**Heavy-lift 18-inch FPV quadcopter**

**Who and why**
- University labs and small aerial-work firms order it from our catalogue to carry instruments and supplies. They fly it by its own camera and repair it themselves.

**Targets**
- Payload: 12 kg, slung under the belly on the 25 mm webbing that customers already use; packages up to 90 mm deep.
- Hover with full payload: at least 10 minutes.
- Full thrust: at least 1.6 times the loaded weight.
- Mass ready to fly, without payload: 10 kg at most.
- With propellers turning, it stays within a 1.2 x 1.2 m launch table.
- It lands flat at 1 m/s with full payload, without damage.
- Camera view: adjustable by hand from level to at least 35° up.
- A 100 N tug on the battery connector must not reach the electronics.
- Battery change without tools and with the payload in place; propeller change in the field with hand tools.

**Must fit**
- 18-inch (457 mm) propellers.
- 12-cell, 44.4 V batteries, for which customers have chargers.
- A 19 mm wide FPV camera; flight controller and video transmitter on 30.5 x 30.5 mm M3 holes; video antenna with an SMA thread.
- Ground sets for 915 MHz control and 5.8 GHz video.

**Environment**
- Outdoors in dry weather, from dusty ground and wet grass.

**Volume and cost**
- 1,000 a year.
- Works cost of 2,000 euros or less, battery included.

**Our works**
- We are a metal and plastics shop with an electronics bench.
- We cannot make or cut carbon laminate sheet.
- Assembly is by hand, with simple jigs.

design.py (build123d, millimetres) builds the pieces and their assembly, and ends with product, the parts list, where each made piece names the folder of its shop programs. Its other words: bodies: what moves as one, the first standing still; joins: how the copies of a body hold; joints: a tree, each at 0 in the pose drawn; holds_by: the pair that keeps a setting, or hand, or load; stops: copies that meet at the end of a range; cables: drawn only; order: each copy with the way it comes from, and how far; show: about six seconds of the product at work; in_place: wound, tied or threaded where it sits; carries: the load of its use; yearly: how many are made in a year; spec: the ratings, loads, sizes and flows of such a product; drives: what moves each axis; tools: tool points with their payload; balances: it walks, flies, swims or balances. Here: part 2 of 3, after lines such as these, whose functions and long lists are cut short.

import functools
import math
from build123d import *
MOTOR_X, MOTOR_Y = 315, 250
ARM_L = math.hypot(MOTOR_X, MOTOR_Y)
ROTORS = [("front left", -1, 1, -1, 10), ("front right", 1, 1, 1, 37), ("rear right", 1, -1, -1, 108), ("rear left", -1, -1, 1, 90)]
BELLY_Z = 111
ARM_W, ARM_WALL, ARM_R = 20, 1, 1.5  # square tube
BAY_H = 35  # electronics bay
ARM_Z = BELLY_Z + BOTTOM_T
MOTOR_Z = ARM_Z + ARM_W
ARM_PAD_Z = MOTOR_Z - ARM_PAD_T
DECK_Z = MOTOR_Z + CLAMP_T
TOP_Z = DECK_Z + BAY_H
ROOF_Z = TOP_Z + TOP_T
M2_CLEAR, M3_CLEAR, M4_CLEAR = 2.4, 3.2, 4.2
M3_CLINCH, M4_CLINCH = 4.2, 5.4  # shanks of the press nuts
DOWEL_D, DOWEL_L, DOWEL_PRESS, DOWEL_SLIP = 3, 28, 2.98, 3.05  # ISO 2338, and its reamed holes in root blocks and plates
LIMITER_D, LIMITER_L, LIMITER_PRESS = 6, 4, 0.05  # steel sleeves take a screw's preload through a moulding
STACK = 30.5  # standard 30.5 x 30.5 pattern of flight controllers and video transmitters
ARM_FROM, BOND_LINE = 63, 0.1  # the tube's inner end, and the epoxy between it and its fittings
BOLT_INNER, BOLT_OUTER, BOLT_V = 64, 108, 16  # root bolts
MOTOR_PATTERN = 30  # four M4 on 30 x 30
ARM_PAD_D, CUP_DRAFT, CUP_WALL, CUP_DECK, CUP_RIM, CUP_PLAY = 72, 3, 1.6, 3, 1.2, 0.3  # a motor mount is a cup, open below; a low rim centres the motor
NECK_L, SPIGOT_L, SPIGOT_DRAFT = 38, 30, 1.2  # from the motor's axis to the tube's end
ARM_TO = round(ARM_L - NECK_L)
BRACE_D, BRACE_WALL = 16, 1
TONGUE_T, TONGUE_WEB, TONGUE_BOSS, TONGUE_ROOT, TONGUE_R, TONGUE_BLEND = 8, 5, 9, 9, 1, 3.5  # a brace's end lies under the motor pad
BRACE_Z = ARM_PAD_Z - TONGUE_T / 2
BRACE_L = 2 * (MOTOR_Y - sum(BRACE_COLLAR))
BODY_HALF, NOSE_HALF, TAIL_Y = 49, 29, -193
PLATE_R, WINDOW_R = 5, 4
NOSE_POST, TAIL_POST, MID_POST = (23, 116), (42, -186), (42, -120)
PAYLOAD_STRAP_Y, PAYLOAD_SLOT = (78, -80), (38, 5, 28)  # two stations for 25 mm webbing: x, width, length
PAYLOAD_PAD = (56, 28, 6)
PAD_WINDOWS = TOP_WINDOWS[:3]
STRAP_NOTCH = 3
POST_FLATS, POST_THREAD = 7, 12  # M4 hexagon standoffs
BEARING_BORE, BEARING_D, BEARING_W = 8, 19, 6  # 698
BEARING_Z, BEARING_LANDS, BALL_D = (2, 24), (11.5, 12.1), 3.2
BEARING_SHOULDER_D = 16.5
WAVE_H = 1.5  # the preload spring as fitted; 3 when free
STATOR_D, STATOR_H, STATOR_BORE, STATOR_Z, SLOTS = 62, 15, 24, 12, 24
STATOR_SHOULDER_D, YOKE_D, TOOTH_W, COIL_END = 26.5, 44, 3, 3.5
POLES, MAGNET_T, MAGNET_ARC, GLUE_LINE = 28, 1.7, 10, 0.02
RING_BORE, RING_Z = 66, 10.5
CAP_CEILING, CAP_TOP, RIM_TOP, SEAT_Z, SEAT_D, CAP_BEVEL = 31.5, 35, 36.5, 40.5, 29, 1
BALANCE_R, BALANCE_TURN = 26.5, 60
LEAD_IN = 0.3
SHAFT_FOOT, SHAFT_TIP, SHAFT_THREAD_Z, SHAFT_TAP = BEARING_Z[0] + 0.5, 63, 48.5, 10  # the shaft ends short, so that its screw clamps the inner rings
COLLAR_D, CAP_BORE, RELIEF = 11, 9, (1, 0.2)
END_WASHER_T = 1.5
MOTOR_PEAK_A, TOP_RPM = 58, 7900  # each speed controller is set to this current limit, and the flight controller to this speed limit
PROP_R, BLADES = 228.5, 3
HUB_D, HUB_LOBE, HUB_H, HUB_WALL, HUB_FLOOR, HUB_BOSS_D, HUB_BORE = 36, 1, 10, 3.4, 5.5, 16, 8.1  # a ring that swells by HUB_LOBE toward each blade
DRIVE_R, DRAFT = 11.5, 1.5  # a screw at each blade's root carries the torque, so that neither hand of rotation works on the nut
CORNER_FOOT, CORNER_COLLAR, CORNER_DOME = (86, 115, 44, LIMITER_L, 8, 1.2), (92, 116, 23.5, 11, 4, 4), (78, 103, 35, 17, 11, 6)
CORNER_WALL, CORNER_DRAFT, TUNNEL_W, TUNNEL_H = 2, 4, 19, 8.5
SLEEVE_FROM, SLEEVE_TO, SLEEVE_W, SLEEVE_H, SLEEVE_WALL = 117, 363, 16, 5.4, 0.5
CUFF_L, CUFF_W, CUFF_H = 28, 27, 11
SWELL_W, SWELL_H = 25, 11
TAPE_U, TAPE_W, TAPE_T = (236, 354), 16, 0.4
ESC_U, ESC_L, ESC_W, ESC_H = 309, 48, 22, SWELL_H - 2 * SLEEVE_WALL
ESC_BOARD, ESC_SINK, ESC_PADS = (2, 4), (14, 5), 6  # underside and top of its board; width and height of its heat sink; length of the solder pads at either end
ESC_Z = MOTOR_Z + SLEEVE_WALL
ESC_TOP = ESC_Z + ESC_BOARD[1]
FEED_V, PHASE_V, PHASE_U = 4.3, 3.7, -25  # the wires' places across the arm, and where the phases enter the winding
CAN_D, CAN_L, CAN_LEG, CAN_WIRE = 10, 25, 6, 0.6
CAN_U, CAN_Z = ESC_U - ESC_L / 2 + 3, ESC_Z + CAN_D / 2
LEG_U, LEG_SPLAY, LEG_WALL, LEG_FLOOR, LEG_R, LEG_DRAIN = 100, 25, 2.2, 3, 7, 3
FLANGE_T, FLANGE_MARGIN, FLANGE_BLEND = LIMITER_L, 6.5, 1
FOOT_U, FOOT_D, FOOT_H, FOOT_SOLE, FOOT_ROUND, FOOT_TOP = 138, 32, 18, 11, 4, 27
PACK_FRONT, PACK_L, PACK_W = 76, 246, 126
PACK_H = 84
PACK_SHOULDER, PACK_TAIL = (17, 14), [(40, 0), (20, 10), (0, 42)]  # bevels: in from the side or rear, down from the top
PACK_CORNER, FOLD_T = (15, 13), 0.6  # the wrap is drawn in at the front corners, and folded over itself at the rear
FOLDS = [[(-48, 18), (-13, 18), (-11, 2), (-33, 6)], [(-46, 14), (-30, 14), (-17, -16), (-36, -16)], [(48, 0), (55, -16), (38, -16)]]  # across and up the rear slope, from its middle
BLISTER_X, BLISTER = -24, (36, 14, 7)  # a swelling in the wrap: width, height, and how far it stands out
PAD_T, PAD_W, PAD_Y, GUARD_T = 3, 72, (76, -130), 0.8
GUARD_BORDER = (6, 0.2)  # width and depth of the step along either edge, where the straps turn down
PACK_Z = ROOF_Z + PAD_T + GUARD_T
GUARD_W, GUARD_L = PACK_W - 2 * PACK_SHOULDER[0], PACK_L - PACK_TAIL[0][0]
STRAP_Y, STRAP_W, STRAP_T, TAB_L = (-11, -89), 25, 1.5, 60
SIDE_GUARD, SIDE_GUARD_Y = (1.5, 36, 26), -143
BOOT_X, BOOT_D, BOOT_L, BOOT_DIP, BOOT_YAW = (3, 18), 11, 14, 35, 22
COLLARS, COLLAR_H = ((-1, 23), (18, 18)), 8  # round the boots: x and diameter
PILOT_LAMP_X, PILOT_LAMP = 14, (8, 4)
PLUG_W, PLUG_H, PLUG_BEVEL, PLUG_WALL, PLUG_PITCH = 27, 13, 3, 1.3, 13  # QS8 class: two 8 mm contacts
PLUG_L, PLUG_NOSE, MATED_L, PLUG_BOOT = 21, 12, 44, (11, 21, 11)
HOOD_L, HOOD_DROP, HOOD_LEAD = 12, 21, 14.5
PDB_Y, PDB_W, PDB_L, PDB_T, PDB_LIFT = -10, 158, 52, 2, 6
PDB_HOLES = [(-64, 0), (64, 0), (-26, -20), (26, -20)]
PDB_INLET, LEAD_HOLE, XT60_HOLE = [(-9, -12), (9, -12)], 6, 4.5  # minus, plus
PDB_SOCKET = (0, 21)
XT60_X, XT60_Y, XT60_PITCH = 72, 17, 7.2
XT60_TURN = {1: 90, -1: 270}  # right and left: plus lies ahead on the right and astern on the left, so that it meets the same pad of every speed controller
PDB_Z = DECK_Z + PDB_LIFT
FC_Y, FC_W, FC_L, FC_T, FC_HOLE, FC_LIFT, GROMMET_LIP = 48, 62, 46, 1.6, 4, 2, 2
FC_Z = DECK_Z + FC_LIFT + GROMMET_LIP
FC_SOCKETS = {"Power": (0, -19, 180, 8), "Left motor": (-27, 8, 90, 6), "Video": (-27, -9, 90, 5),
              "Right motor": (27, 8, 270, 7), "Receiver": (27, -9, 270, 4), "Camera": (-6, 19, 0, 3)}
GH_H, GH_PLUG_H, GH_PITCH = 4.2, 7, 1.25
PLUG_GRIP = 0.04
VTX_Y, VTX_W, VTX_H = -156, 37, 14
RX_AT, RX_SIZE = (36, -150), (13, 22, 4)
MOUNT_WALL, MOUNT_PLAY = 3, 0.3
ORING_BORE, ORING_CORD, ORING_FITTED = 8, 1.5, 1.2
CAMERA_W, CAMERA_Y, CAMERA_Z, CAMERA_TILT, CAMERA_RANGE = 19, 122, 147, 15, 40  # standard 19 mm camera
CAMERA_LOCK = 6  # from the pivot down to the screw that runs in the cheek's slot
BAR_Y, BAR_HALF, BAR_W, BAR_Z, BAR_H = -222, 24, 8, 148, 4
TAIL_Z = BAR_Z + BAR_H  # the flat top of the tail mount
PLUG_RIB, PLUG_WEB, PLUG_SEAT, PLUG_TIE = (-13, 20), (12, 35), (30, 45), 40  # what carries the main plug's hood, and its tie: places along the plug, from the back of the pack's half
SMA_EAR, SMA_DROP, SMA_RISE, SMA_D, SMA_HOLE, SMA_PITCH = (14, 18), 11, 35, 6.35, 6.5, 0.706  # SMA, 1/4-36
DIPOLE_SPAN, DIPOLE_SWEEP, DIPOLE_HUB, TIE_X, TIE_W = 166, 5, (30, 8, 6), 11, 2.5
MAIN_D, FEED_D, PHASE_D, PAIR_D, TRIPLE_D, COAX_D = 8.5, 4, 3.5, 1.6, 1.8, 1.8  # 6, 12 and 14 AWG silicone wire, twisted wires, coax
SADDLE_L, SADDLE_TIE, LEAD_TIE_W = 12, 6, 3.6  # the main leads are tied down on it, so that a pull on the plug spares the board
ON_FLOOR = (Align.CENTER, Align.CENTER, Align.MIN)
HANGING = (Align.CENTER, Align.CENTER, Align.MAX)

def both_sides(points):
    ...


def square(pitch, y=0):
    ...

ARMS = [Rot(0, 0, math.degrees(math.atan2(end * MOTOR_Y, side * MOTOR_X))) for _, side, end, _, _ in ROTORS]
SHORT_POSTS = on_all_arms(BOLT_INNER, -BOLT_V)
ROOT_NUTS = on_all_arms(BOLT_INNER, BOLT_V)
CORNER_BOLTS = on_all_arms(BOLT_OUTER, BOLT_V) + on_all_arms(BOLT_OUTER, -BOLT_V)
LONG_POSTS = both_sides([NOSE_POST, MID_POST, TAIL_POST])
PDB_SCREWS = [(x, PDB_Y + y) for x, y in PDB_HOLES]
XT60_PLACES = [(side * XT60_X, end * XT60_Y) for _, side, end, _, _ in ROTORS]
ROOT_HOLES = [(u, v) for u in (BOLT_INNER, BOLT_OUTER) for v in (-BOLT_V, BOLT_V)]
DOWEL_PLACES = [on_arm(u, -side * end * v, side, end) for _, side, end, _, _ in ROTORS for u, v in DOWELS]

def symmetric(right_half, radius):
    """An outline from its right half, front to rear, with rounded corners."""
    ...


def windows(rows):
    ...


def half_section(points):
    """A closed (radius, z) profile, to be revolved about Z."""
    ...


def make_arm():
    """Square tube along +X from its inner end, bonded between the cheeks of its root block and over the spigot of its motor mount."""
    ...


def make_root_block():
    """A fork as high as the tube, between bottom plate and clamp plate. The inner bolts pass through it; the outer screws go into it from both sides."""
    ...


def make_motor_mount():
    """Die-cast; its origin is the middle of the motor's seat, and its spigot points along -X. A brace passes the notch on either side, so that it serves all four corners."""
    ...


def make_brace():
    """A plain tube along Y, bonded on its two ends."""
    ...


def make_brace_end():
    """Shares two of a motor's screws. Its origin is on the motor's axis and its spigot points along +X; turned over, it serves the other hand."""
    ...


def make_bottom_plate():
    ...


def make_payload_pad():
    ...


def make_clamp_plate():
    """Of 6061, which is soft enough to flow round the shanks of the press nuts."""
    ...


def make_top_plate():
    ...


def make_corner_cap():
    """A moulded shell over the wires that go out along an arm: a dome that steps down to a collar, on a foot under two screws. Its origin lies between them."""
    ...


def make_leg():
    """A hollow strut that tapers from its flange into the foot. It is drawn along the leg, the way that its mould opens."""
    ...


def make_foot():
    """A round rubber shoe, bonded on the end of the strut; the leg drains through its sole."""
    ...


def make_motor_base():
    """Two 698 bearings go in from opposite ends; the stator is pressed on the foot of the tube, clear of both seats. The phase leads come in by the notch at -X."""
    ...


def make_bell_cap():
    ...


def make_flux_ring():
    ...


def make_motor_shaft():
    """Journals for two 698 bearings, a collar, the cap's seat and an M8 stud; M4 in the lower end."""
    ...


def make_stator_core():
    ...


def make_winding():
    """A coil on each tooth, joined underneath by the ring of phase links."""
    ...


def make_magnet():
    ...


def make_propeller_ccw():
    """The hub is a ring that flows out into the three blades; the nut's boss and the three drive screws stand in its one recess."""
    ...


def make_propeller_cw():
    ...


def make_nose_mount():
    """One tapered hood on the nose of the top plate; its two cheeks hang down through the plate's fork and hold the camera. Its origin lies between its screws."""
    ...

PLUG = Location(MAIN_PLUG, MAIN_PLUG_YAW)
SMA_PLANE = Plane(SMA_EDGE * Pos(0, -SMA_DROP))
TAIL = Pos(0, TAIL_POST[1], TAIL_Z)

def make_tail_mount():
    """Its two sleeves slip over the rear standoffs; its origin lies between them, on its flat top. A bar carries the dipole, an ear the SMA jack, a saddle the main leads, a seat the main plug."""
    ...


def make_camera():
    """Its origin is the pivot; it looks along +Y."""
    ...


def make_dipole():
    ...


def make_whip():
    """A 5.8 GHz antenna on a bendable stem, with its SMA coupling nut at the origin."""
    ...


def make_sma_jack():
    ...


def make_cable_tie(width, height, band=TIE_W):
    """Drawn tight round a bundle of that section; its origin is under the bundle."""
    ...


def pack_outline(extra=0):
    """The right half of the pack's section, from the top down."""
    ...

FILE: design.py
def tail_plane(k):
    """The upper (0) or the lower (1) bevel of the pack's rear; its origin is in the middle, and its Y runs uphill."""
    top, foot = (Vector(0, run - PACK_L, PACK_H - drop) for run, drop in PACK_TAIL[k:k + 2])
    return Plane((top + foot) / 2, x_dir=(1, 0, 0), z_dir=Vector(1, 0, 0).cross(top - foot))


def make_pack():
    """Twelve pouch cells in a silver wrap; its origin is the middle of the lower front edge."""
    with BuildPart() as pack:
        extrude(Plane.XZ * symmetric(pack_outline(), 2), PACK_L)
        with BuildSketch(Plane.YZ) as side:
            Polygon((1, -1), (1, PACK_H + 1), (PACK_TAIL[0][0] - PACK_L, PACK_H + 1), *[(run - PACK_L, PACK_H - drop) for run, drop in PACK_TAIL], (-PACK_L, -1), align=None)
        extrude(amount=PACK_W, both=True, mode=Mode.INTERSECT)
        wide = PACK_W / 2 + 0.5
        extrude(symmetric([(wide - PACK_CORNER[0], 0), (wide, -PACK_CORNER[1]), (wide, -PACK_L)], 9), PACK_H, mode=Mode.INTERSECT)
        for layer, fold in enumerate(FOLDS):
            with BuildSketch(tail_plane(1)):
                Polygon(*fold[::-1], align=None)
            extrude(amount=FOLD_T * (1 + layer % 2), dir=tail_plane(1).z_dir)
        with BuildSketch(Plane.XZ.offset(PACK_L - BLISTER[2])):
            with Locations((BLISTER_X, PACK_H - PACK_TAIL[2][1] - 2)):
                SlotOverall(*BLISTER[:2])
        extrude(amount=2 * BLISTER[2])
        fillet(pack.faces().sort_by(Axis.Y)[0].edges(), BLISTER[2] - 2)
    return pack.part


BOOT_WAY = Vector(-math.sin(math.radians(BOOT_YAW)), -math.cos(math.radians(BOOT_YAW)), -math.tan(math.radians(BOOT_DIP))).normalized()
BOOT_ROOTS = [Vector(x, PACK_TAIL[1][0] - PACK_L - 7, PACK_H - PACK_TAIL[1][1] - 8) for x in BOOT_X]


def make_tab_cover():
    """Covers the cell tabs on the pack's rear bevel, and carries the balance socket, a pilot lamp and the boots of the two leads."""
    bevel, slope = tail_plane(0), tail_plane(1)
    with BuildPart() as cover:
        for x, diameter in COLLARS:
            with BuildSketch(slope.offset(-2)):
                with Locations((x, slope.to_local_coords(BOOT_ROOTS[0]).Y)):
                    Circle(diameter / 2)
        extrude(amount=COLLAR_H + 2)
        fillet(cover.faces().sort_by(Axis(slope.origin, slope.z_dir))[-1].edges().filter_by(GeomType.CIRCLE), 2)
        with BuildSketch(bevel):
            with Locations((PILOT_LAMP_X, 4)):
                SlotOverall(*PILOT_LAMP)
        extrude(amount=2 * GUARD_T)
        with Locations(bevel):
            Box(GUARD_W, math.dist(*PACK_TAIL[:2]), GUARD_T, align=ON_FLOOR)
            with Locations((-4, 0)):
                Box(10, 18, 5, align=ON_FLOOR)
                with Locations((0, 0, 5)):
                    Box(6, 15, 3, align=HANGING, mode=Mode.SUBTRACT)
        for root in BOOT_ROOTS:
            with Locations(Plane(root, z_dir=BOOT_WAY)):
                Cylinder(BOOT_D / 2, BOOT_L, align=ON_FLOOR)
                with Locations((0, 0, BOOT_L)):
                    Cylinder(MAIN_D / 2 + 0.2, 2 * 6, mode=Mode.SUBTRACT)
        add(make_pack(), mode=Mode.SUBTRACT)
    return cover.part


def make_side_guard():
    """One at each lower rear corner of the pack."""
    with BuildPart() as guard:
        with BuildSketch(Plane.YZ):
            RectangleRounded(*SIDE_GUARD[1:], 3, align=(Align.CENTER, Align.MIN))
        extrude(amount=SIDE_GUARD[0] / 2, both=True)
    return guard.part


def make_battery_guard():
    """One on the pack and one under it: they keep straps and screw heads from the pouches."""
    with BuildPart() as guard:
        with BuildSketch():
            RectangleRounded(GUARD_W, GUARD_L, 2, align=(Align.CENTER, Align.MAX))
        extrude(amount=GUARD_T)
        with Locations(*both_sides([(GUARD_W / 2, -GUARD_L / 2)])):
            with Locations((0, 0, GUARD_T)):
                Box(2 * GUARD_BORDER[0], GUARD_L, GUARD_BORDER[1], align=HANGING, mode=Mode.SUBTRACT)
    return guard.part


def make_battery_pad():
    with BuildPart() as pad:
        extrude(symmetric([(PAD_W / 2, y) for y in PAD_Y], PLATE_R), PAD_T)
        extrude(windows(PAD_WINDOWS), PAD_T, mode=Mode.SUBTRACT)
    return pad.part


def make_strap():
    """Round the pack, its guards and the top plate, with its buckle on the right; its origin lies under the pack."""
    half = [*pack_outline(GUARD_T), (BODY_HALF - STRAP_NOTCH, TOP_Z - PACK_Z)]
    with BuildPart() as strap:
        with BuildSketch(Plane.XZ):
            inside = Polygon(*[(-x, z) for x, z in half], *half[::-1], align=None)
            offset(amount=STRAP_T)
            add(inside, mode=Mode.SUBTRACT)
        extrude(amount=STRAP_W / 2, both=True)
        with BuildSketch(Plane.YZ.offset(PACK_W / 2 + STRAP_T / 2)):
            with Locations((0, PACK_H / 2)):
                RectangleRounded(STRAP_W + 6, 12, 3)
                RectangleRounded(STRAP_W + 1, 7, 1, mode=Mode.SUBTRACT)
        extrude(amount=2.5)
    return strap.part


def make_strap_tab():
    """The hook-tape end, laid back on the strap."""
    with BuildPart() as tab:
        with BuildSketch() as plan:
            Rectangle(TAB_L, STRAP_W, align=(Align.MAX, Align.CENTER))
            fillet(plan.vertices().group_by(Axis.X)[0], 7)
        extrude(amount=2)
        fillet(tab.faces().sort_by(Axis.Z)[-1].edges(), 0.8)
    return tab.part


def xt_section(width, height, bevel):
    """The keyed outline of the XT plugs: one end is bevelled."""
    with BuildSketch() as section:
        Rectangle(width, height)
        chamfer(section.vertices().group_by(Axis.X)[0], bevel)
    return section.sketch


def plug_nose(grip=0):
    return xt_section(PLUG_W - 2 * PLUG_WALL + grip, PLUG_H - 2 * PLUG_WALL + grip, PLUG_BEVEL - 0.5)


def make_pack_plug():
    """Female; it points along +X from its back."""
    with BuildPart() as plug:
        extrude(Plane.YZ * xt_section(PLUG_W, PLUG_H, PLUG_BEVEL), PLUG_L)
        extrude(Plane.YZ.offset(PLUG_L) * plug_nose(PLUG_GRIP), PLUG_NOSE)
        with Locations((PLUG_L - 1.5, 4, PLUG_H / 2)):
            Box(1.5, PLUG_W / 2, 1.2, mode=Mode.SUBTRACT)
    return plug.part


def make_plug_boot():
    """Shrunk over the solder cups of the pack's plug."""
    length, width, height = PLUG_BOOT
    with BuildPart() as boot:
        for x, size in ((0, (PLUG_W - 1, PLUG_H - 0.5)), (-length, (width, height))):
            with BuildSketch(Plane.YZ.offset(x)):
                RectangleRounded(*size, 4)
        loft()
    return boot.part


def make_main_plug():
    """Male, with an angled hood that sends its leads back underneath; its origin is its mouth."""
    length = MATED_L - PLUG_L
    with BuildPart() as plug:
        extrude(Plane.YZ * xt_section(PLUG_W, PLUG_H, PLUG_BEVEL), length)
        with Locations((length - HOOD_L / 2, 0, 0)):
            Box(HOOD_L, PLUG_W, HOOD_DROP, align=HANGING)
        extrude(Plane.YZ * plug_nose(), PLUG_NOSE + 0.5, mode=Mode.SUBTRACT)
        extrude(Plane.YZ.offset(length) * plug_nose(-PLUG_WALL), -PLUG_WALL, mode=Mode.SUBTRACT)
    return plug.part


# ================================================================ Electronics
def make_distribution_board():
    with BuildPart() as board:
        with BuildSketch():
            RectangleRounded(PDB_W, PDB_L, 3)
            with Locations(*PDB_HOLES):
                Circle(M3_CLEAR / 2, mode=Mode.SUBTRACT)
            with Locations(*PDB_INLET):
                Circle(LEAD_HOLE / 2, mode=Mode.SUBTRACT)
            with Locations(*XT60_PLACES):
                with GridLocations(0, XT60_PITCH, 1, 2):
                    Circle(XT60_HOLE / 2, mode=Mode.SUBTRACT)
        extrude(amount=PDB_T)
    return board.part


def make_flight_controller():
    with BuildPart() as board:
        with BuildSketch():
            RectangleRounded(FC_W, FC_L, 3)
            with Locations(*square(STACK)):
                Circle(FC_HOLE / 2, mode=Mode.SUBTRACT)
        extrude(amount=FC_T)
    return board.part


def make_xt60_socket():
    with BuildPart() as socket:
        extrude(xt_section(15.6, 8.1, 2.2), 5)
        extrude(Plane.XY.offset(5) * xt_section(13.4 + PLUG_GRIP, 6 + PLUG_GRIP, 1.7), 7.5)
        with GridLocations(XT60_PITCH, 0, 2, 1):
            Cylinder(XT60_HOLE / 2 - 0.1, PDB_T + 1, align=HANGING)
    return socket.part


def make_xt60_plug():
    """With an angled hood; its origin is the mouth."""
    with BuildPart() as plug:
        with BuildSketch():
            RectangleRounded(20, 17, 5.5)
        extrude(amount=17)
        fillet(plug.faces().sort_by(Axis.Z)[-1].edges(), 4)
        extrude(xt_section(13.4, 6, 1.7), 8, mode=Mode.SUBTRACT)
        with BuildSketch(plug.faces().sort_by(Axis.Z)[-1]):  # a dimple for the thumb
            SlotOverall(10, 6)
        extrude(amount=-0.7, taper=45, mode=Mode.SUBTRACT)
    return plug.part


def make_gh_socket(pins):
    with BuildPart() as socket:
        Box((pins - 1) * GH_PITCH + 4.5, 4.25, GH_H, align=ON_FLOOR)
        with Locations((0, 0, 1)):
            Box((pins + 1) * GH_PITCH, 2.8, GH_H, align=ON_FLOOR, mode=Mode.SUBTRACT)
    return socket.part


def make_gh_plug(pins):
    with BuildPart() as plug:
        with Locations((0, 0, 1)):
            Box((pins + 1) * GH_PITCH + PLUG_GRIP, 2.8 + PLUG_GRIP, GH_PLUG_H - 1, align=ON_FLOOR)
        with Locations((0, 0, GH_H)):
            Box((pins + 2) * GH_PITCH, 4, GH_PLUG_H - GH_H, align=ON_FLOOR)
    return plug.part


def make_speed_controller():
    """From below: an insulating pad, the board with solder pads at either end, the transistors, and a finned heat sink."""
    (under, top), (sink_w, sink_h), length = ESC_BOARD, ESC_SINK, ESC_L - 2 * ESC_PADS
    with BuildPart() as esc:
        Box(length, sink_w, under, align=ON_FLOOR)
        with Locations((0, 0, under)):
            Box(ESC_L, ESC_W, top - under, align=ON_FLOOR)
        with Locations((0, 0, top)):
            with GridLocations(length / 6, 9, 6, 2):
                Box(5, 6, ESC_H - sink_h - top, align=ON_FLOOR)
        with Locations((0, 0, ESC_H)):
            Box(length, sink_w, sink_h, align=HANGING)
            with GridLocations(4, 0, 8, 1):
                Box(2.4, sink_w, sink_h - 1.5, align=HANGING, mode=Mode.SUBTRACT)
    return esc.part


def make_capacitor():
    """It lies along -X from the tips of its legs, which are cranked down to the controller's board."""
    drop = ESC_TOP + CAN_WIRE / 2 - CAN_Z
    with BuildPart() as can:
        with BuildSketch(Plane.YZ.offset(-CAN_LEG)):
            Circle(CAN_D / 2)
        extrude(amount=-CAN_L)
        fillet(can.edges().filter_by(GeomType.CIRCLE), 0.8)
        for v in (-2.5, 2.5):
            for u, z in ((-CAN_LEG, 0), (1 - CAN_LEG, 0), (-3.5, drop), (0, drop)):
                with BuildSketch(Plane.YZ.offset(u)):
                    with Locations((v, z)):
                        Circle(CAN_WIRE / 2)
            loft(ruled=True)
    return can.part


def make_video_transmitter():
    with BuildPart() as vtx:
        with BuildSketch():
            RectangleRounded(VTX_W, VTX_W, 3)
        extrude(amount=VTX_H)
        with Locations((0, 0, VTX_H)):
            with GridLocations(4, 0, 8, 1):
                Box(2.4, VTX_W, 5, align=HANGING, mode=Mode.SUBTRACT)
        with Locations(*square(STACK)):
            Cylinder(3 / 2, 7.5, align=ON_FLOOR, mode=Mode.SUBTRACT)
    return vtx.part


def make_receiver():
    with BuildPart() as receiver:
        Box(*RX_SIZE, align=HANGING)
        fillet(receiver.edges().filter_by(Axis.Y), 1)
    return receiver.part


def make_wire_sleeve():
    """Flat open braid over the wires of an arm, with a cuff at the corner cap and a swelling over the capacitor and the speed controller; its origin is its inner end."""
    rows = [(SLEEVE_FROM, CUFF_W, CUFF_H), (SLEEVE_FROM + 0.7 * CUFF_L, CUFF_W, CUFF_H - 2), (SLEEVE_FROM + CUFF_L, SLEEVE_W, SLEEVE_H), (TAPE_U[0] + TAPE_W / 2, SLEEVE_W, SLEEVE_H),
            (CAN_U - CAN_LEG - CAN_L, ARM_W, SWELL_H), (ESC_U - ESC_L / 2, SWELL_W, SWELL_H), (ESC_U + ESC_L / 2, SWELL_W, SWELL_H),
            (TAPE_U[1] - TAPE_W / 2, SLEEVE_W, SLEEVE_H), (SLEEVE_TO, SLEEVE_W, SLEEVE_H)]
    with BuildPart() as sleeve:
        for wall, mode in ((0, Mode.ADD), (SLEEVE_WALL, Mode.SUBTRACT)):
            for u, width, height in rows:
                with BuildSketch(Plane.YZ.offset(u - SLEEVE_FROM)):
                    with Locations((0, height / 2)):
                        RectangleRounded(width - 2 * wall, height - 2 * wall, 0.42 * height - wall)
            loft(ruled=True, mode=mode)
    return sleeve.part


def make_tape():
    """Wound round an arm and its sleeve; its origin is on the arm's underside."""
    half = [(SLEEVE_W / 2 - 1, ARM_W + SLEEVE_H), (SLEEVE_W / 2 + 0.2, ARM_W + SLEEVE_H - 1.2), (ARM_W / 2, ARM_W - ARM_R / 2), (ARM_W / 2, 0)]
    with BuildPart() as tape:
        with BuildSketch(Plane.YZ):
            inside = Polygon(*[(-v, z) for v, z in half], *half[::-1], align=None)
            offset(amount=TAPE_T)
            add(inside, mode=Mode.SUBTRACT)
        extrude(amount=TAPE_W / 2, both=True)
    return tape.part


# ================================================================ Standard parts
def ring(bore, outside, height):
    with BuildPart() as part:
        Cylinder(outside / 2, height, align=ON_FLOOR)
        Cylinder(bore / 2, height, align=ON_FLOOR, mode=Mode.SUBTRACT)
    return part.part


def ball_track(play=0):
    return Pos(0, 0, BEARING_W / 2) * Torus((BEARING_BORE + BEARING_D) / 4, BALL_D / 2 + play, mode=Mode.PRIVATE)


def make_bearing_inner_ring():
    """With its deep groove."""
    with BuildPart() as part:
        add(ring(BEARING_BORE, BEARING_LANDS[0], BEARING_W))
        add(ball_track(0.03), mode=Mode.SUBTRACT)
    return part.part


def make_bearing_outer_ring():
    with BuildPart() as part:
        add(ring(BEARING_LANDS[1], BEARING_D, BEARING_W))
        add(ball_track())
    return part.part


def screw(d, length, head_d, head_h, key, button=False):
    with BuildPart() as part:
        Cylinder(head_d / 2, head_h, align=ON_FLOOR)
        top = part.edges().sort_by(Axis.Z)[-1]
        fillet(top, 0.8 * head_h) if button else chamfer(top, d / 10)
        Cylinder(d / 2, length, align=HANGING)
        with BuildSketch(Plane.XY.offset(head_h)):
            RegularPolygon(key / 2, 6, major_radius=False)
        extrude(amount=-0.55 * head_h, mode=Mode.SUBTRACT)
    return part.part


def cap_screw(d, length):
    """ISO 4762"""
    return screw(d, length, *{2: (3.8, 2, 1.5), 3: (5.5, 3, 2.5), 4: (7, 4, 3)}[d])


def button_screw(d, length):
    """ISO 7380"""
    return screw(d, length, *{3: (5.7, 1.65, 2), 4: (7.6, 2.2, 2.5)}[d], button=True)


def nut(d, flats, height, collar=0):
    with BuildPart() as part:
        with BuildSketch():
            RegularPolygon(flats / 2, 6, major_radius=False)
        extrude(amount=height)
        if collar:
            with Locations((0, 0, height)):
                Cone(0.47 * flats, 0.4 * flats, collar, align=ON_FLOOR)
        Cylinder(d / 2, height + collar, align=ON_FLOOR, mode=Mode.SUBTRACT)
    return part.part


def press_nut(d, shank, outside, height):
    with BuildPart() as part:
        revolve(half_section([(d / 2, -0.9), (shank / 2, -0.9), (shank / 2, 0), (outside / 2, 0), (outside / 2, height), (d / 2, height)]), Axis.Z)
    return part.part


def standoff(length):
    """Hexagon bar, tapped M4 at both ends."""
    with BuildPart() as post:
        with BuildSketch():
            RegularPolygon(POST_FLATS / 2, 6, major_radius=False)
        extrude(amount=length)
        with Locations((0, 0, 0), (0, 0, length - POST_THREAD)):
            Cylinder(4 / 2, POST_THREAD, align=ON_FLOOR, mode=Mode.SUBTRACT)
    return post.part


def make_dowel():
    with BuildPart() as dowel:
        Cylinder(DOWEL_D / 2, DOWEL_L, align=ON_FLOOR)
        chamfer(dowel.edges().filter_by(GeomType.CIRCLE), LEAD_IN)
    return dowel.part


def make_grommet():
    lip, neck, top = 6.5 / 2, FC_HOLE / 2, GROMMET_LIP + FC_T
    with BuildPart() as grommet:
        revolve(half_section([(1.5, 0), (lip, 0), (lip, GROMMET_LIP), (neck, GROMMET_LIP), (neck, top), (lip, top), (lip, top + GROMMET_LIP), (1.5, top + GROMMET_LIP)]), Axis.Z)
    return grommet.part


def make_o_ring():
    with BuildPart() as o_ring:
        Torus((ORING_BORE + ORING_CORD) / 2, ORING_CORD / 2)
    return o_ring.part


# ================================================================ Places
FLIP = Rot(180, 0, 0)
STATORS = [arm * Pos(ARM_L, 0, MOTOR_Z) for arm in ARMS]
BELLS = [Location((side * MOTOR_X, end * MOTOR_Y, MOTOR_Z), angle) for _, side, end, _, angle in ROTORS]
LEGS = [arm * Pos(LEG_U, 0, BELLY_Z) * Rot(0, -LEG_SPLAY, 0) for arm in ARMS]
BRACE_ENDS = [Location((side * MOTOR_X, end * MOTOR_Y, BRACE_Z), -90 * end) * Rot(90 - 90 * side * end, 0, 0) for _, side, end, _, _ in ROTORS]
CAMERA = Pos(0, CAMERA_Y, CAMERA_Z) * Rot(CAMERA_TILT, 0, 0)
CHEEK_SCREWS = [CAMERA * Pos(side * (CAMERA_W / 2 + MOUNT_WALL), 0, z) * Rot(0, 90 * side, 0) for z in (0, -CAMERA_LOCK) for side in (-1, 1)]
PACK = Pos(0, PACK_FRONT, PACK_Z)
NOSE = Pos(0, NOSE_POST[1], ROOF_Z)
GH_PLACES = {name: [Location((x, FC_Y + y, FC_Z + FC_T), turn)] for name, (x, y, turn, _) in FC_SOCKETS.items()}
GH_PLACES["Power"].append(Pos(PDB_SOCKET[0], PDB_Y + PDB_SOCKET[1], PDB_Z + PDB_T))
GH_PINS = {name: pins for name, (*_, pins) in FC_SOCKETS.items()}
XT60S = [Location((x, PDB_Y + y, PDB_Z + PDB_T), XT60_TURN[side]) for (_, side, *_), (x, y) in zip(ROTORS, XT60_PLACES)]
WASHER_T = {2: 0.5, 4: 0.8, 8: 1.6}  # rubber for M2, ISO 7089 for the others


def motor_screws(braced):
    """Plan positions of the motor screws that a brace shares, or of the others; two for each motor."""
    spots = [(stator * Pos(x, y)).position for stator in STATORS for x, y in square(MOTOR_PATTERN)]
    return [(p.X, p.Y) for p in spots if (abs(abs(p.X) - MOTOR_X) < BRACE_D / 2) == braced]


def spokes(radius, z, turn=0):
    return [bell * Rot(0, 0, turn + k * 360 / BLADES) * Pos(radius, 0, z) for bell in BELLS for k in range(BLADES)]


def at(points, z, turn=Location()):
    return [Pos(x, y, z) * turn for x, y in points]


def copies(places, piece):
    return [place * piece for place in places]


def sockets(name):
    return copies(GH_PLACES[name], make_gh_socket(GH_PINS[name]))


def plugs(name):
    return copies(GH_PLACES[name], make_gh_plug(GH_PINS[name]))


if __name__ == "__main__":
    assembly = Compound(children=[
        Pos(0, 0, BELLY_Z) * make_bottom_plate(),  # Bottom plate-1
        Pos(0, 0, MOTOR_Z) * make_clamp_plate(),  # Clamp plate-1
        Pos(0, 0, TOP_Z) * make_top_plate(),  # Top plate-1
        *copies([arm * Pos(ARM_FROM, 0, ARM_Z + ARM_W / 2) for arm in ARMS], make_arm()),  # Arm
        *copies([arm * Pos(0, 0, ARM_Z) for arm in ARMS], make_root_block()),  # Root block
        *copies(STATORS, make_motor_mount()),  # Motor mount
        *copies(at(DOWEL_PLACES, DECK_Z - DOWEL_L), make_dowel()),  # Dowel
        *copies(at([(0, y) for y in PAYLOAD_STRAP_Y], BELLY_Z - PAYLOAD_PAD[2]), make_payload_pad()),  # Payload pad
        *copies(at(both_sides([(MOTOR_X, 0)]), BRACE_Z), make_brace()),  # Brace
        *copies(BRACE_ENDS, make_brace_end()),  # Brace end
        *copies(at(SHORT_POSTS, DECK_Z), standoff(BAY_H)),  # Short standoff
        *copies(at(LONG_POSTS, ARM_Z), standoff(TOP_Z - ARM_Z)),  # Long standoff
        *copies([arm * Pos(BOLT_OUTER, 0, DECK_Z) for arm in ARMS], make_corner_cap()),  # Corner cap
        *copies(at(ROOT_NUTS, DECK_Z), press_nut(4, M4_CLINCH, 7.9, 2)),  # Root nut
        *copies(at(ROOT_NUTS, BELLY_Z - FLANGE_T, FLIP), button_screw(4, 32)),  # Short root bolt
        *copies(at(SHORT_POSTS, BELLY_Z - FLANGE_T, FLIP), button_screw(4, 35)),  # Long root bolt
        *copies(at(CORNER_BOLTS, BELLY_Z - FLANGE_T, FLIP) + at(LONG_POSTS[:2], ROOF_Z + LIMITER_L), button_screw(4, 14)),  # Flange screw
        *copies(at(CORNER_BOLTS, DECK_Z + LIMITER_L), button_screw(4, 14)),  # Cap screw
        *copies(at(LONG_POSTS, BELLY_Z, FLIP) + at(SHORT_POSTS + LONG_POSTS[2:], ROOF_Z), button_screw(4, 10)),  # Plate screw
        *copies(LEGS, make_leg()),  # Leg
        *copies([arm * Pos(u, v, BELLY_Z - FLANGE_T) for arm in ARMS for u, v in ROOT_HOLES] + at(CORNER_BOLTS, DECK_Z) + at(LONG_POSTS[:2], ROOF_Z), ring(4.3, LIMITER_D, LIMITER_L)),  # Limiter
        *copies([arm * Pos(FOOT_U, 0) for arm in ARMS], make_foot()),  # Foot
        *copies(STATORS, make_motor_base()),  # Motor base
        *copies([s * Pos(0, 0, STATOR_Z) for s in STATORS], make_stator_core()),  # Stator core
        *copies([s * Pos(0, 0, STATOR_Z) for s in STATORS], make_winding()),  # Winding

        *copies([s * Pos(0, 0, z) for s in STATORS for z in BEARING_Z], make_bearing_outer_ring()),  # Bearing outer ring
        *copies([b * Pos(0, 0, z) for b in BELLS for z in BEARING_Z], make_bearing_inner_ring()),  # Bearing inner ring
        *copies(BELLS, make_motor_shaft()),  # Motor shaft
        *copies(BELLS, make_bell_cap()),  # Bell cap
        *copies([b * Pos(0, 0, RING_Z) for b in BELLS], make_flux_ring()),  # Flux ring
        *copies([b * Location((0, 0, STATOR_Z), k * 360 / POLES) for b in BELLS for k in range(POLES)], make_magnet()),  # Magnet
        *copies([b * Pos(0, 0, BEARING_Z[0] + BEARING_W) for b in BELLS], ring(BEARING_BORE + 0.1, COLLAR_D, BEARING_Z[1] - BEARING_Z[0] - BEARING_W)),  # Bearing spacer
        *copies([s * Pos(0, 0, BEARING_Z[1] - WAVE_H) for s in STATORS], ring(BEARING_SHOULDER_D - 0.5, BEARING_D - 0.2, WAVE_H)),  # Preload spring
        *copies([b * Pos(0, 0, BEARING_Z[0] - END_WASHER_T) for b in BELLS], ring(4.3, COLLAR_D, END_WASHER_T)),  # Shaft washer
        *copies([b * Pos(0, 0, BEARING_Z[0] - END_WASHER_T) * FLIP for b in BELLS], button_screw(4, 10)),  # Shaft screw
        *copies(spokes(BALANCE_R, CAP_TOP, BALANCE_TURN), button_screw(3, 4)),  # Balance screw
        *copies(at(motor_screws(False), ARM_PAD_Z, FLIP), button_screw(4, 12)),  # Motor screw
        *copies(at(motor_screws(True), ARM_PAD_Z - TONGUE_T, FLIP), ring(4.3, 9, WASHER_T[4])),  # Brace washer
        *copies(at(motor_screws(True), ARM_PAD_Z - TONGUE_T - WASHER_T[4], FLIP), button_screw(4, 20)),  # Brace screw
        *copies([b * Pos(0, 0, SEAT_Z) for b in BELLS[0::2]], make_propeller_cw()),  # Propeller CW
        *copies([b * Pos(0, 0, SEAT_Z) for b in BELLS[1::2]], make_propeller_ccw()),  # Propeller CCW
        *copies(spokes(DRIVE_R, SEAT_Z + HUB_FLOOR), cap_screw(3, 12)),  # Drive screw
        *copies([b * Pos(0, 0, SEAT_Z + HUB_H) for b in BELLS], ring(8.4, 16, WASHER_T[8])),  # Propeller washer
        *copies([b * Pos(0, 0, SEAT_Z + HUB_H + WASHER_T[8]) for b in BELLS], nut(8, 13, 6.8, 2.4)),  # Propeller nut
        *copies([arm * Pos(ESC_U, 0, ESC_Z) for arm in ARMS], make_speed_controller()),  # Speed controller
        *copies([arm * Pos(CAN_U, 0, CAN_Z) for arm in ARMS], make_capacitor()),  # Capacitor
        *copies([arm * Pos(SLEEVE_FROM, 0, MOTOR_Z) for arm in ARMS], make_wire_sleeve()),  # Wire sleeve
        *copies([arm * Pos(TAPE_U[0], 0, ARM_Z) for arm in ARMS], make_tape()),  # Tape
        *copies([arm * Pos(TAPE_U[1], 0, ARM_Z) for arm in ARMS], make_tape()),  # Outer tape
        *copies(at(PDB_SCREWS + square(STACK, FC_Y), MOTOR_Z, FLIP), press_nut(3, M3_CLINCH, 6.3, 1.5)),  # Board nut
        *copies(at(PDB_SCREWS, DECK_Z), ring(M3_CLEAR, 7, PDB_LIFT)),  # Long spacer
        Pos(0, PDB_Y, PDB_Z) * make_distribution_board(),  # Distribution board-1
        *copies(at(PDB_SCREWS, PDB_Z + PDB_T) + at(square(STACK, FC_Y), FC_Z + FC_T + GROMMET_LIP), button_screw(3, 12)),  # Board screw
        *copies(XT60S, make_xt60_socket()),  # XT60 socket
        *copies([place * Pos(0, 0, 5) for place in XT60S], make_xt60_plug()),  # XT60 plug
        *copies(at(square(STACK, FC_Y), DECK_Z), ring(M3_CLEAR, 7, FC_LIFT)),  # Short spacer
        *copies(at(square(STACK, FC_Y), DECK_Z + FC_LIFT), make_grommet()),  # Grommet
        Pos(0, FC_Y, FC_Z) * make_flight_controller(),  # Flight controller-1
        *sockets("Power"),  # Power socket
        *plugs("Power"),  # Power plug
        *sockets("Left motor"),  # Left motor socket
        *plugs("Left motor"),  # Left motor plug
        *sockets("Right motor"),  # Right motor socket
        *plugs("Right motor"),  # Right motor plug
        *sockets("Video"),  # Video socket
        *plugs("Video"),  # Video plug
        *sockets("Receiver"),  # Receiver socket
        *plugs("Receiver"),  # Receiver plug
        *sockets("Camera"),  # Camera socket
        *plugs("Camera"),  # Camera plug
        Pos(0, VTX_Y, ARM_Z) * make_video_transmitter(),  # Video transmitter-1
        *copies(at(square(STACK, VTX_Y), BELLY_Z, FLIP), button_screw(3, 8)),  # Transmitter screw
        Pos(*RX_AT, TOP_Z) * make_receiver(),  # Receiver-1
        NOSE * make_nose_mount(),  # Nose mount-1
        CAMERA * make_camera(),  # Camera-1
        *copies(CHEEK_SCREWS, ring(2.2, 4.5, WASHER_T[2])),  # Friction washer
        *copies([place * Pos(0, 0, WASHER_T[2]) for place in CHEEK_SCREWS], cap_screw(2, 8)),  # Camera screw
        TAIL * make_tail_mount(),  # Tail mount-1
        SMA_PLANE.location * Pos(0, 0, -MOUNT_WALL) * make_sma_jack(),  # SMA jack-1
        SMA_PLANE.location * nut(SMA_D, 8, 2),  # SMA nut-1
        SMA_PLANE.location * Pos(0, 0, 2.5) * make_whip(),  # Video antenna-1
        Pos(0, BAR_Y, TAIL_Z) * make_dipole(),  # Receiver antenna-1
        *copies(at(both_sides([(TIE_X, BAR_Y)]), BAR_Z), make_cable_tie(BAR_W, BAR_H + DIPOLE_HUB[2])),  # Cable tie
        Location((0, TAIL_POST[1] + SADDLE_TIE, TAIL_Z - MOUNT_WALL), 90) * make_cable_tie(2 * MAIN_D, MOUNT_WALL + MAIN_D, LEAD_TIE_W),  # Lead tie-1
        *copies(at(both_sides([TAIL_POST]), TOP_Z - ORING_FITTED / 2), make_o_ring()),  # Mount ring
        Pos(0, 0, ROOF_Z) * make_battery_pad(),  # Battery pad-1
        PACK * make_pack(),  # Pack-1
        PACK * make_tab_cover(),  # Tab cover-1
        *copies(at(both_sides([((PACK_W + SIDE_GUARD[0]) / 2, SIDE_GUARD_Y)]), PACK_Z + 2), make_side_guard()),  # Side guard
        *copies([PACK * Pos(0, 0, z) for z in (PACK_H, -GUARD_T)], make_battery_guard()),  # Battery guard
        *copies(at([(0, y) for y in STRAP_Y], PACK_Z), make_strap()),  # Strap
        *copies(at([(GUARD_W / 2, y) for y in STRAP_Y], PACK_Z + PACK_H + GUARD_T + STRAP_T), make_strap_tab()),  # Strap tab
        PLUG * make_pack_plug(),  # Pack plug-1
        PLUG * make_plug_boot(),  # Plug boot-1
        PLUG * Pos(PLUG_L, 0, 0) * make_main_plug(),  # Main plug-1
        PLUG * Pos(PLUG_TIE, 0, -HOOD_DROP - MOUNT_WALL) * make_cable_tie(PLUG_W, PLUG_H / 2 + HOOD_DROP + MOUNT_WALL, LEAD_TIE_W),  # Plug tie-1
    ])


# ================================================================ Cables
def lead(d, colour, *points, last="frame"):
    """A cable through (point, direction) pairs."""
    through = [["frame", [round(c, 2) for c in Vector(p)], [round(c, 3) for c in Vector(way).normalized()]] for p, way in points]
    through[-1][0] = last
    return {"d": d, "finish": {"black": "black rubber", "red": "#c4203a plastic"}[colour], "through": through}


def seen(place, point, way):
    """A point and a direction, given in the coordinates of a placed piece."""
    return (place * Pos(*point)).position, (place * Pos(*way)).position - place.position


UP, DOWN, FORE, AFT = (0, 0, 1), (0, 0, -1), (0, 1, 0), (0, -1, 0)
# Ways in the bay to the front (1) and rear (-1) arms on the right: a point over the deck, and the heading there
FEED_BENDS = {1: [((51, 22, 12), (0.2, 1, -0.7)), ((55, 26, 14), (0.3, 1, -0.9))], -1: [((49, -42, 12), (0.3, -1, -0.6)), ((55, -40, 11), (0.9, -1, -1.4))]}
SIGNAL_BENDS = {1: [((33, 49, 24), (0.5, -1, 0)), ((51, 47, 13), (1, 0.4, -0.4))],
                -1: [((30, 42, 28), (0.3, -1, 0)), ((34, -20, 27), (0, -1, 0)), ((49, -40, 8), (1, -1.2, 0.2))]}

PACK_BOWS = [((-2, -194, 201), (-0.1, -0.5, -0.85)), ((11, -197, 201), (-0.25, -0.6, -0.75))]  # the pack's leads bow out, so that its plug can be drawn without a kink
MAIN_KNEES = [((-19, -214, 164), (0.7, 1, -0.2)), ((-10, -220, 165), (0.7, 1, -0.17))]  # the aircraft's leads come back under the plug, over the dipole and down to the saddle


def in_bay(side, point, way):
    return (side * point[0], point[1], DECK_Z + point[2]), (side * way[0], *way[1:])


def from_socket(name, shift=0, copy=0):
    return seen(GH_PLACES[name][copy], (shift, 0, GH_PLUG_H), UP)


def along_arm(arm, v, beside, height):
    """Through the corner cap and the sleeve, and past the capacitor, that far beside it and that high, to the controller's pads."""
    can = CAN_U - CAN_LEG - CAN_L
    return [seen(arm, point, (1, 0, 0)) for point in (
        (CORNER_DOME[0] + 2, v, DECK_Z + TUNNEL_H / 2), (SLEEVE_FROM, v, DECK_Z + TUNNEL_H / 2 - 1), (SLEEVE_FROM + CUFF_L, v, MOTOR_Z + SLEEVE_H / 2),
        (TAPE_U[0] + TAPE_W / 4, v, MOTOR_Z + SLEEVE_H / 2), (can + 1, beside, MOTOR_Z + height), (CAN_U, beside, ESC_TOP + max(height - 5, FEED_D / 2)))]


def phase_lead(arm, pole):
    """From the controller's pads through the end of the sleeve and the notch of the motor's base, up into the winding."""
    v, along = pole * PHASE_V, (1, 0, 0)
    return lead(PHASE_D, "black", seen(arm, (ESC_U + ESC_L / 2 - 3, 1.5 * v, ESC_TOP + PHASE_D / 2), along), seen(arm, (TAPE_U[1] - 4, v, MOTOR_Z + SLEEVE_H / 2), along),
                seen(arm, (ARM_L - ARM_PAD_D / 2, v, MOTOR_Z + CUP_RIM + PHASE_D / 2 + 0.1), along), seen(arm, (ARM_L + PHASE_U, v, MOTOR_Z + STATOR_Z - COIL_END), (1, 0, 1.4)))


def wiring():
    out, along = [], (1, 0, 0)
    board_top = PDB_Z + PDB_T
    for k, colour in enumerate(("black", "red")):
        pole = k - 0.5
        out.append(lead(MAIN_D, colour, *[seen(PACK, BOOT_ROOTS[k] + BOOT_WAY * run, BOOT_WAY) for run in (BOOT_L - 6, BOOT_L)], PACK_BOWS[k],
                        seen(PLUG, (-PLUG_BOOT[0], pole * (MAIN_D + 1), 0), along)))
        x, y = PDB_INLET[k][0], PDB_Y + PDB_INLET[k][1]
        across, level, under = MAIN_D * pole, TAIL_Z + MAIN_D / 2, seen(PLUG, (MATED_L - HOOD_L, pole * PLUG_PITCH, -HOOD_LEAD), (-1, 0, 0))
        out.append(lead(MAIN_D, colour, under, MAIN_KNEES[k], ((across, TAIL_POST[1] + SADDLE_TIE, level), FORE),
                        ((x, y - 34, TOP_Z - 6), FORE), ((x, y, board_top), (0, 0.45, -1))))
    for (_, side, end, _, _), arm, (x, y) in zip(ROTORS, ARMS, XT60_PLACES):
        waist = -side * end
        for k, colour in zip((-side, side), ("black", "red")):
            inner = k * end > 0
            hood = ((x - side * 8.5, PDB_Y + y - 2 * end + k * 2.3, board_top + 17), (-side, 0.4 * end, 0))
            v = waist * FEED_V * (1 if inner else -1)
            out.append(lead(FEED_D, colour, hood, in_bay(side, *FEED_BENDS[end][inner]), *along_arm(arm, v, math.copysign((CAN_D + FEED_D) / 2 + 0.1, v), 5)))
        out += [phase_lead(arm, pole) for pole in (-1, 0, 1)]
        socket = from_socket("Left motor" if side < 0 else "Right motor", 2 * side * end)
        out.append(lead(TRIPLE_D, "black", socket, *[in_bay(side, *bend) for bend in SIGNAL_BENDS[end]], *along_arm(arm, 0, 5.2, 8.8)))
    for s, colour in ((-3.75, "red"), (-1.25, "red"), (1.25, "red"), (3.75, "black")):  # 5 V, 24 V twice, and the pack's voltage, each twisted with a ground
        crest = (0, PDB_Y + 30, DECK_Z + 25 + 0.9 * s), (-s / 8, 1, 0)  # the two sockets face opposite ways: half a twist takes pin 1 to pin 1
        out.append(lead(PAIR_D, colour, from_socket("Power", s, 1), crest, (from_socket("Power", s)[0], DOWN)))
    for s, colour in ((-1, "red"), (1, "black")):  # the other looms are two twisted strands each: supply, and signals
        out += [
            lead(PAIR_D, colour, from_socket("Camera", s), ((s - 5, FC_Y + 30, TOP_Z - 11), FORE), seen(CAMERA, (s, -9, 0), FORE), last="camera"),
            lead(PAIR_D, colour, from_socket("Video", 1.5 * s), ((s - 22, FC_Y - 27, TOP_Z - 6), AFT), ((s - 20, -70, TOP_Z - 6), AFT), ((s - 12, VTX_Y + VTX_W / 2, ARM_Z + 5), AFT)),
            lead(PAIR_D, colour, from_socket("Receiver", 1.5 * s), ((s + 22, FC_Y - 27, TOP_Z - 6), AFT), ((s + 22, -100, TOP_Z - 6), AFT), ((s + RX_AT[0] - 2, RX_AT[1] + RX_SIZE[1] / 2, TOP_Z - 2), AFT))]
    out += [
        lead(COAX_D, "black", ((RX_AT[0], RX_AT[1] - RX_SIZE[1] / 2, TOP_Z - 2), AFT), ((24, TAIL_POST[1], TAIL_Z + 6), (-0.5, -1, -0.3)), ((5, BAR_Y + BAR_W / 2, TAIL_Z + 3), AFT)),
        lead(COAX_D, "black", ((0, VTX_Y - VTX_W / 2, ARM_Z + 5), AFT), seen(SMA_PLANE.location, (0, 0, -MOUNT_WALL - 8), UP)),
    ]
    return out


# ================================================================ Product
def named(piece, *numbers):
    return [f"{piece}-{n}" for n in numbers]


def first(piece, count):
    return named(piece, *range(1, count + 1))


def share(piece, n, each):
    """The copies that belong to motor or arm n."""
    return named(piece, *range((n - 1) * each + 1, n * each + 1))


def put(names, way, travel=40):
    return {"put": names if isinstance(names, list) else [names], "from": [round(c, 4) for c in Vector(way)], "travel": travel}


def thread(male, d, pitch, start, end):
    return {"male": male, "d": d, "pitch": pitch, "from": list(start), "to": list(end)}


def made(folder, material, finish, **more):
    return {"folder": folder, "material": material, "finish": finish, **more}


def bought(name, finish, **more):
    return {"bought": name, "finish": finish, **more}


FOUR = range(1, 5)
PROPELLERS = ["Propeller CW-1", "Propeller CCW-1", "Propeller CW-2", "Propeller CCW-2"]
ALLOY, LAMINATE = "aluminium 7075-T6", "phenolic laminate"
BLACK, ANODISED, CARBON, YELLOW = "#141415 plastic", "#18181a anodised", "#18181a plastic", "#f2c318 plastic"
STATOR = "wound stator 6215 for a brushless outrunner motor, 24 slots, 0.2 mm laminations, class H wire, 210 rpm/V, 44.4 V 58 A"
BATTERY = "lithium pouch battery pack 12S 44.4 V 22 Ah 15C with protection board on its charge path, 175 A slow fuse, thermistor and 6 AWG lead with anti-spark QS8 plug"
STRAP = "hook-and-loop battery strap 25 x 550 with buckle"


def standoff_threads(length):
    return [thread(False, 4, 0.7, (0, 0, 0), (0, 0, POST_THREAD)), thread(False, 4, 0.7, (0, 0, length), (0, 0, length - POST_THREAD))]


def motor_steps(n):
    """The bare ring is shrunk on the cap; the magnets go into the cold bell from its open end, spaced by a comb.

    The finished bell is balanced to 0.1 g cm: washers go under whichever of its three balance screws the balancer calls for.
    """
    lower, upper = ([f"Bearing outer ring-{k}", f"Bearing inner ring-{k}"] for k in (2 * n - 1, 2 * n))
    return [
        {"group": f"bell {n}", "steps": [
            {"put": [f"Bell cap-{n}"]}, put(f"Flux ring-{n}", DOWN, 20), put(f"Motor shaft-{n}", DOWN, 70), put(share("Magnet", n, POLES), DOWN, 25),
            put(share("Balance screw", n, BLADES), UP, 15), put(upper, DOWN, 35), put(f"Bearing spacer-{n}", DOWN, 30)]},
        {"group": f"motor {n}", "steps": [
            {"put": [f"Motor base-{n}"]}, put([f"Stator core-{n}", f"Winding-{n}"], UP, 25), put(lower, DOWN, 15), put(f"Preload spring-{n}", UP, 15),
            put(f"@bell {n}", UP, 45), put(f"Shaft washer-{n}", DOWN, 10), put(f"Shaft screw-{n}", DOWN, 15)]},
        {"group": f"loom {n}", "steps": [
            {"put": [f"Speed controller-{n}"]}, put(f"Capacitor-{n}", UP, 15), {"put": [f"Wire sleeve-{n}"], "in_place": "threaded"}]}]


def brace_steps(n):
    """Its ends are bonded in on a jig that has the holes of two motor pads."""
    front, rear = (n, 5 - n)
    return {"group": f"brace {n}", "steps": [{"put": [f"Brace-{n}"]}, put(f"Brace end-{front}", FORE, 20), put(f"Brace end-{rear}", AFT, 20)]}


def leg_steps(n):
    """An arm is bonded on a jig that has the holes of the plates and of the motor. The limiters are pressed into the mouldings before these are fitted."""
    outward = seen(ARMS[n - 1], (0, 0, 0), (1, 0, 0))[1]
    return [
        {"group": f"arm {n}", "steps": [
            {"put": [f"Root block-{n}"]}, put(share("Dowel", n, 2), DOWN, 30), put(f"Arm-{n}", UP, 25), put(f"Motor mount-{n}", outward, SPIGOT_L + 5)]},
        {"group": f"leg {n}", "steps": [{"put": [f"Leg-{n}"]}, put(share("Limiter", n, 4), UP, 10), put(f"Foot-{n}", DOWN, 15)]},
        {"group": f"cap {n}", "steps": [{"put": [f"Corner cap-{n}"]}, put(cap_limiters(n), DOWN, 10)]}]


def cap_limiters(n):
    return named("Limiter", n + 16, n + 20)


def root_steps(n):
    """The dowels locate plates, arm and leg. Each further piece is bolted as soon as it is in place."""
    return [put(f"@leg {n}", DOWN, 20), put([f"Short root bolt-{n}", *named("Flange screw", n, n + 4)], DOWN, 35),
            put(f"Short standoff-{n}", UP, 20), put(f"Long root bolt-{n}", DOWN, 40)]


NOSE_LIMITERS = named("Limiter", 25, 26)
FC_SOCKET_COPIES = [f"{name} socket-1" for name in FC_SOCKETS]

product = {
    "name": "18-inch FPV quadcopter",
    "yearly": 1000,
    "pieces": {
        "Bottom plate": made("bottom_plate", ALLOY, ANODISED),
        "Clamp plate": made("clamp_plate", "aluminium 6061-T6", ANODISED),
        "Top plate": made("top_plate", ALLOY, ANODISED),
        "Arm": bought(f"carbon fibre square tube {ARM_W} x {ARM_W} x {ARM_WALL}, {ARM_TO - ARM_FROM} long, 3K twill", CARBON, material="carbon fibre epoxy", grams=35),
        "Brace": bought(f"carbon fibre tube {BRACE_D} x {BRACE_WALL}, {BRACE_L:g} long, 3K twill", CARBON, material="carbon fibre epoxy", grams=31),
        "Root block": made("root_block", "aluminium 6061-T6", ANODISED),
        "Motor mount": made("motor_mount", "aluminium A380", "#18181a paint"),
        "Brace end": made("brace_end", "aluminium 6061-T6", ANODISED),
        "Battery guard": made("battery_guard", LAMINATE, "#08090a plastic"),
        "Battery pad": made("battery_pad", "rubber EPDM", "black rubber"),
        "Payload pad": made("payload_pad", "rubber EPDM", "black rubber"),
        "Corner cap": made("corner_cap", "PA6-GF30", BLACK),
        "Leg": made("leg", "PA6-GF30", BLACK),
        "Foot": made("foot", "rubber EPDM", "black rubber"),
        "Motor base": made("motor_base", "aluminium 6061-T6", ANODISED),
        "Bell cap": made("bell_cap", ALLOY, ANODISED),
        "Flux ring": made("flux_ring", "structural steel S355", "#18181a paint"),
        "Motor shaft": made("motor_shaft", "stainless steel 420", "stainless steel", threads=[
            thread(True, 8, 1.25, (0, 0, SHAFT_TIP), (0, 0, SHAFT_THREAD_Z)), thread(False, 4, 0.7, (0, 0, SHAFT_FOOT), (0, 0, SHAFT_FOOT + SHAFT_TAP))]),
        "Propeller CW": made("propeller_cw", "PA6-GF30", "#212225 plastic"),
        "Propeller CCW": made("propeller_ccw", "PA6-GF30", "#212225 plastic"),
        "Nose mount": made("nose_mount", "PA6-GF30", "#2a2c2f plastic"),
        "Tail mount": made("tail_mount", "PA6-GF30", BLACK),
        "Distribution board": made("distribution_board", "FR4", "black plastic"),
        "Flight controller": made("flight_controller", "FR4", "black plastic"),
        "Stator core": bought(STATOR, "#1c211f paint", material="electrical steel M270-35A", grams=131),
        "Winding": bought(STATOR, "#2a170e paint", material="copper", grams=57),
        "Magnet": bought("NdFeB N48SH arc magnet 15 x 5.6 x 1.7", "nickel", material="neodymium", grams=1.07),
        "Bearing outer ring": {"bought": "BEARING 698"},
        "Bearing inner ring": {"bought": "BEARING 698"},
        "Bearing spacer": bought("precision spacer sleeve 8.1 x 11 x 16", "aluminium", material="aluminium 7075-T6"),
        "Preload spring": bought("wave spring washer for a 19 mm bearing seat, 3 high when free, 45 N at 1.5", "blackened steel", material="spring steel", grams=0.3),
        **{piece: bought(f"hexagon standoff M4 x {length}, {POST_FLATS} across flats, tapped at both ends", ANODISED, material="aluminium 6061-T6", threads=standoff_threads(length))
           for piece, length in (("Short standoff", BAY_H), ("Long standoff", TOP_Z - ARM_Z))},
        "Dowel": {"bought": f"ISO2338 {DOWEL_D}x{DOWEL_L}"},
        "Mount ring": {"bought": "ORING 8x1.5"},
        "Limiter": bought(f"knurled compression limiter 4.3 x {LIMITER_D} x {LIMITER_L}", "blackened steel", material="free-cutting steel 11SMnPb30"),
        "Shaft washer": bought("shaft end washer 4.3 x 11 x 1.5", "stainless steel", material="stainless steel 304"),
        "Shaft screw": {"bought": "ISO7380 M4x10"},
        "Balance screw": bought("ISO7380 M3x4", "stainless steel"),
        "Drive screw": bought("ISO4762 M3x12", "stainless steel"),
        "Propeller washer": bought("ISO7089 M8", "blackened steel"),
        "Propeller nut": bought("ISO7040 M8", "blackened steel"),
        "Motor screw": bought("ISO7380 M4x12", "blackened steel"),
        "Brace screw": bought("ISO7380 M4x20", "blackened steel"),
        "Brace washer": {"bought": "ISO7089 M4"},
        "Root nut": {"bought": "CLINCH M4"},
        "Short root bolt": bought("ISO7380 M4x32", "blackened steel"),
        "Long root bolt": bought("ISO7380 M4x35", "blackened steel"),
        "Flange screw": bought("ISO7380 M4x14", "blackened steel"),
        "Cap screw": bought("ISO7380 M4x14", "stainless steel"),
        "Plate screw": bought("ISO7380 M4x10", "blackened steel"),
        "Board nut": {"bought": "CLINCH M3"},
        "Board screw": {"bought": "ISO7380 M3x12"},
        "Transmitter screw": bought("ISO7380 M3x8", "blackened steel"),
        "Camera screw": {"bought": "ISO4762 M2x8"},
        "Friction washer": bought("rubber washer 2.2 x 4.5 x 0.6", "black rubber", material="rubber EPDM"),
        "Long spacer": bought("nylon spacer 3.2 x 7 x 6", "black plastic", material="PA6"),
        "Short spacer": bought("nylon spacer 3.2 x 7 x 2", "black plastic", material="PA6"),
        "Grommet": bought("M3 damping grommet for a 4 mm hole", "#b02a24 plastic", material="silicone"),
        "Speed controller": bought(f"brushless speed controller (ESC) 12S 80 A, DShot, with current sensor, current limit set to {MOTOR_PEAK_A} A, telemetry and insulated heat sink",
                                   "#16301f plastic", material="FR4", grams=24),
        "Capacitor": bought("low-ESR electrolytic capacitor 330 uF 63 V, 10 x 25, sleeved", BLACK, material="aluminium 1050-H14", grams=3),
        "Wire sleeve": bought("flat braided cable sleeving 16 mm", "#232427 plastic", material="fabric", grams=4),
        "Tape": bought("cloth harness tape 16 mm", BLACK, material="fabric"),
        "Outer tape": bought("cloth harness tape 16 mm", BLACK, material="fabric"),
        "XT60 socket": bought("XT60 female connector for boards, 60 A", YELLOW, material="PA6", grams=4),
        "XT60 plug": bought("XT60 male plug with angled hood, 60 A", YELLOW, material="PA6", grams=6),
        **{f"{name} socket": bought(f"JST GH {pins}-pin header BM0{pins}B-GHS-TBT", "#e8e2d0 plastic", material="PA6", grams=0.2) for name, pins in GH_PINS.items()},
        **{f"{name} plug": bought(f"JST GH {pins}-pin plug GHR-0{pins}V-S", "white plastic", material="PA6", grams=0.1) for name, pins in GH_PINS.items()},
        "Video transmitter": bought("video transmitter 5.8 GHz 3 W, 24 V (7 to 36), in a finned case", ANODISED, material="aluminium 6061-T6", grams=28,
                                    threads=[thread(False, 3, 0.5, (x, y, 0), (x, y, 7.5)) for x, y in square(STACK)]),
        "Receiver": bought("radio receiver 915 MHz, 5 V", BLACK, material="FR4", grams=2),
        "Camera": bought("FPV camera 19 mm, 1500 lines, 165 degrees, 24 V (5 to 36)", BLACK, material="ABS", grams=9,
                         threads=[thread(False, 2, 0.4, (side * CAMERA_W / 2, 0, z), (side * (CAMERA_W / 2 - 6), 0, z)) for z in (0, -CAMERA_LOCK) for side in (-1, 1)]),
        "SMA jack": bought("SMA bulkhead jack on a coax pigtail", "brass", material="brass C360", grams=3, threads=[thread(True, SMA_D, SMA_PITCH, (0, 0, 11), (0, 0, 1))]),
        "SMA nut": bought("SMA panel nut 1/4-36", "brass", material="brass C360", threads=[thread(False, SMA_D, SMA_PITCH, (0, 0, 0), (0, 0, 2))]),
        "Video antenna": bought("5.8 GHz circular antenna with SMA plug", BLACK, material="ABS", grams=12, threads=[thread(False, SMA_D, SMA_PITCH, (0, 0, 0), (0, 0, 6.5))]),
        "Receiver antenna": bought("915 MHz T dipole antenna", BLACK, material="ABS", grams=5),
        "Cable tie": bought("cable tie 2.5 x 100", BLACK, material="PA6", flexible=True),
        "Lead tie": bought(f"cable tie {LEAD_TIE_W} x 100, 178 N", BLACK, material="PA6", flexible=True),
        "Plug tie": bought(f"cable tie {LEAD_TIE_W} x 200, 178 N", BLACK, material="PA6", flexible=True),
        "Pack": bought(BATTERY, "#b4b6ba plastic", material="lithium cells", grams=4750),
        "Tab cover": bought(BATTERY, "#242427 plastic", material="ABS", grams=30),
        "Side guard": bought(BATTERY, BLACK, material="ABS", grams=1.5),
        "Pack plug": bought(BATTERY, YELLOW, material="PA6", grams=18),
        "Plug boot": bought(BATTERY, BLACK, material="PVC", grams=1),
        "Main plug": bought("QS8 male plug with angled hood, 8 mm contacts, 110 A continuous, 300 A peak", YELLOW, material="PA6", grams=20),
        "Strap": bought(STRAP, "#0e0e0f plastic", material="fabric", grams=14),
        "Strap tab": bought(STRAP, "#37373a plastic", material="fabric", grams=2),
    },
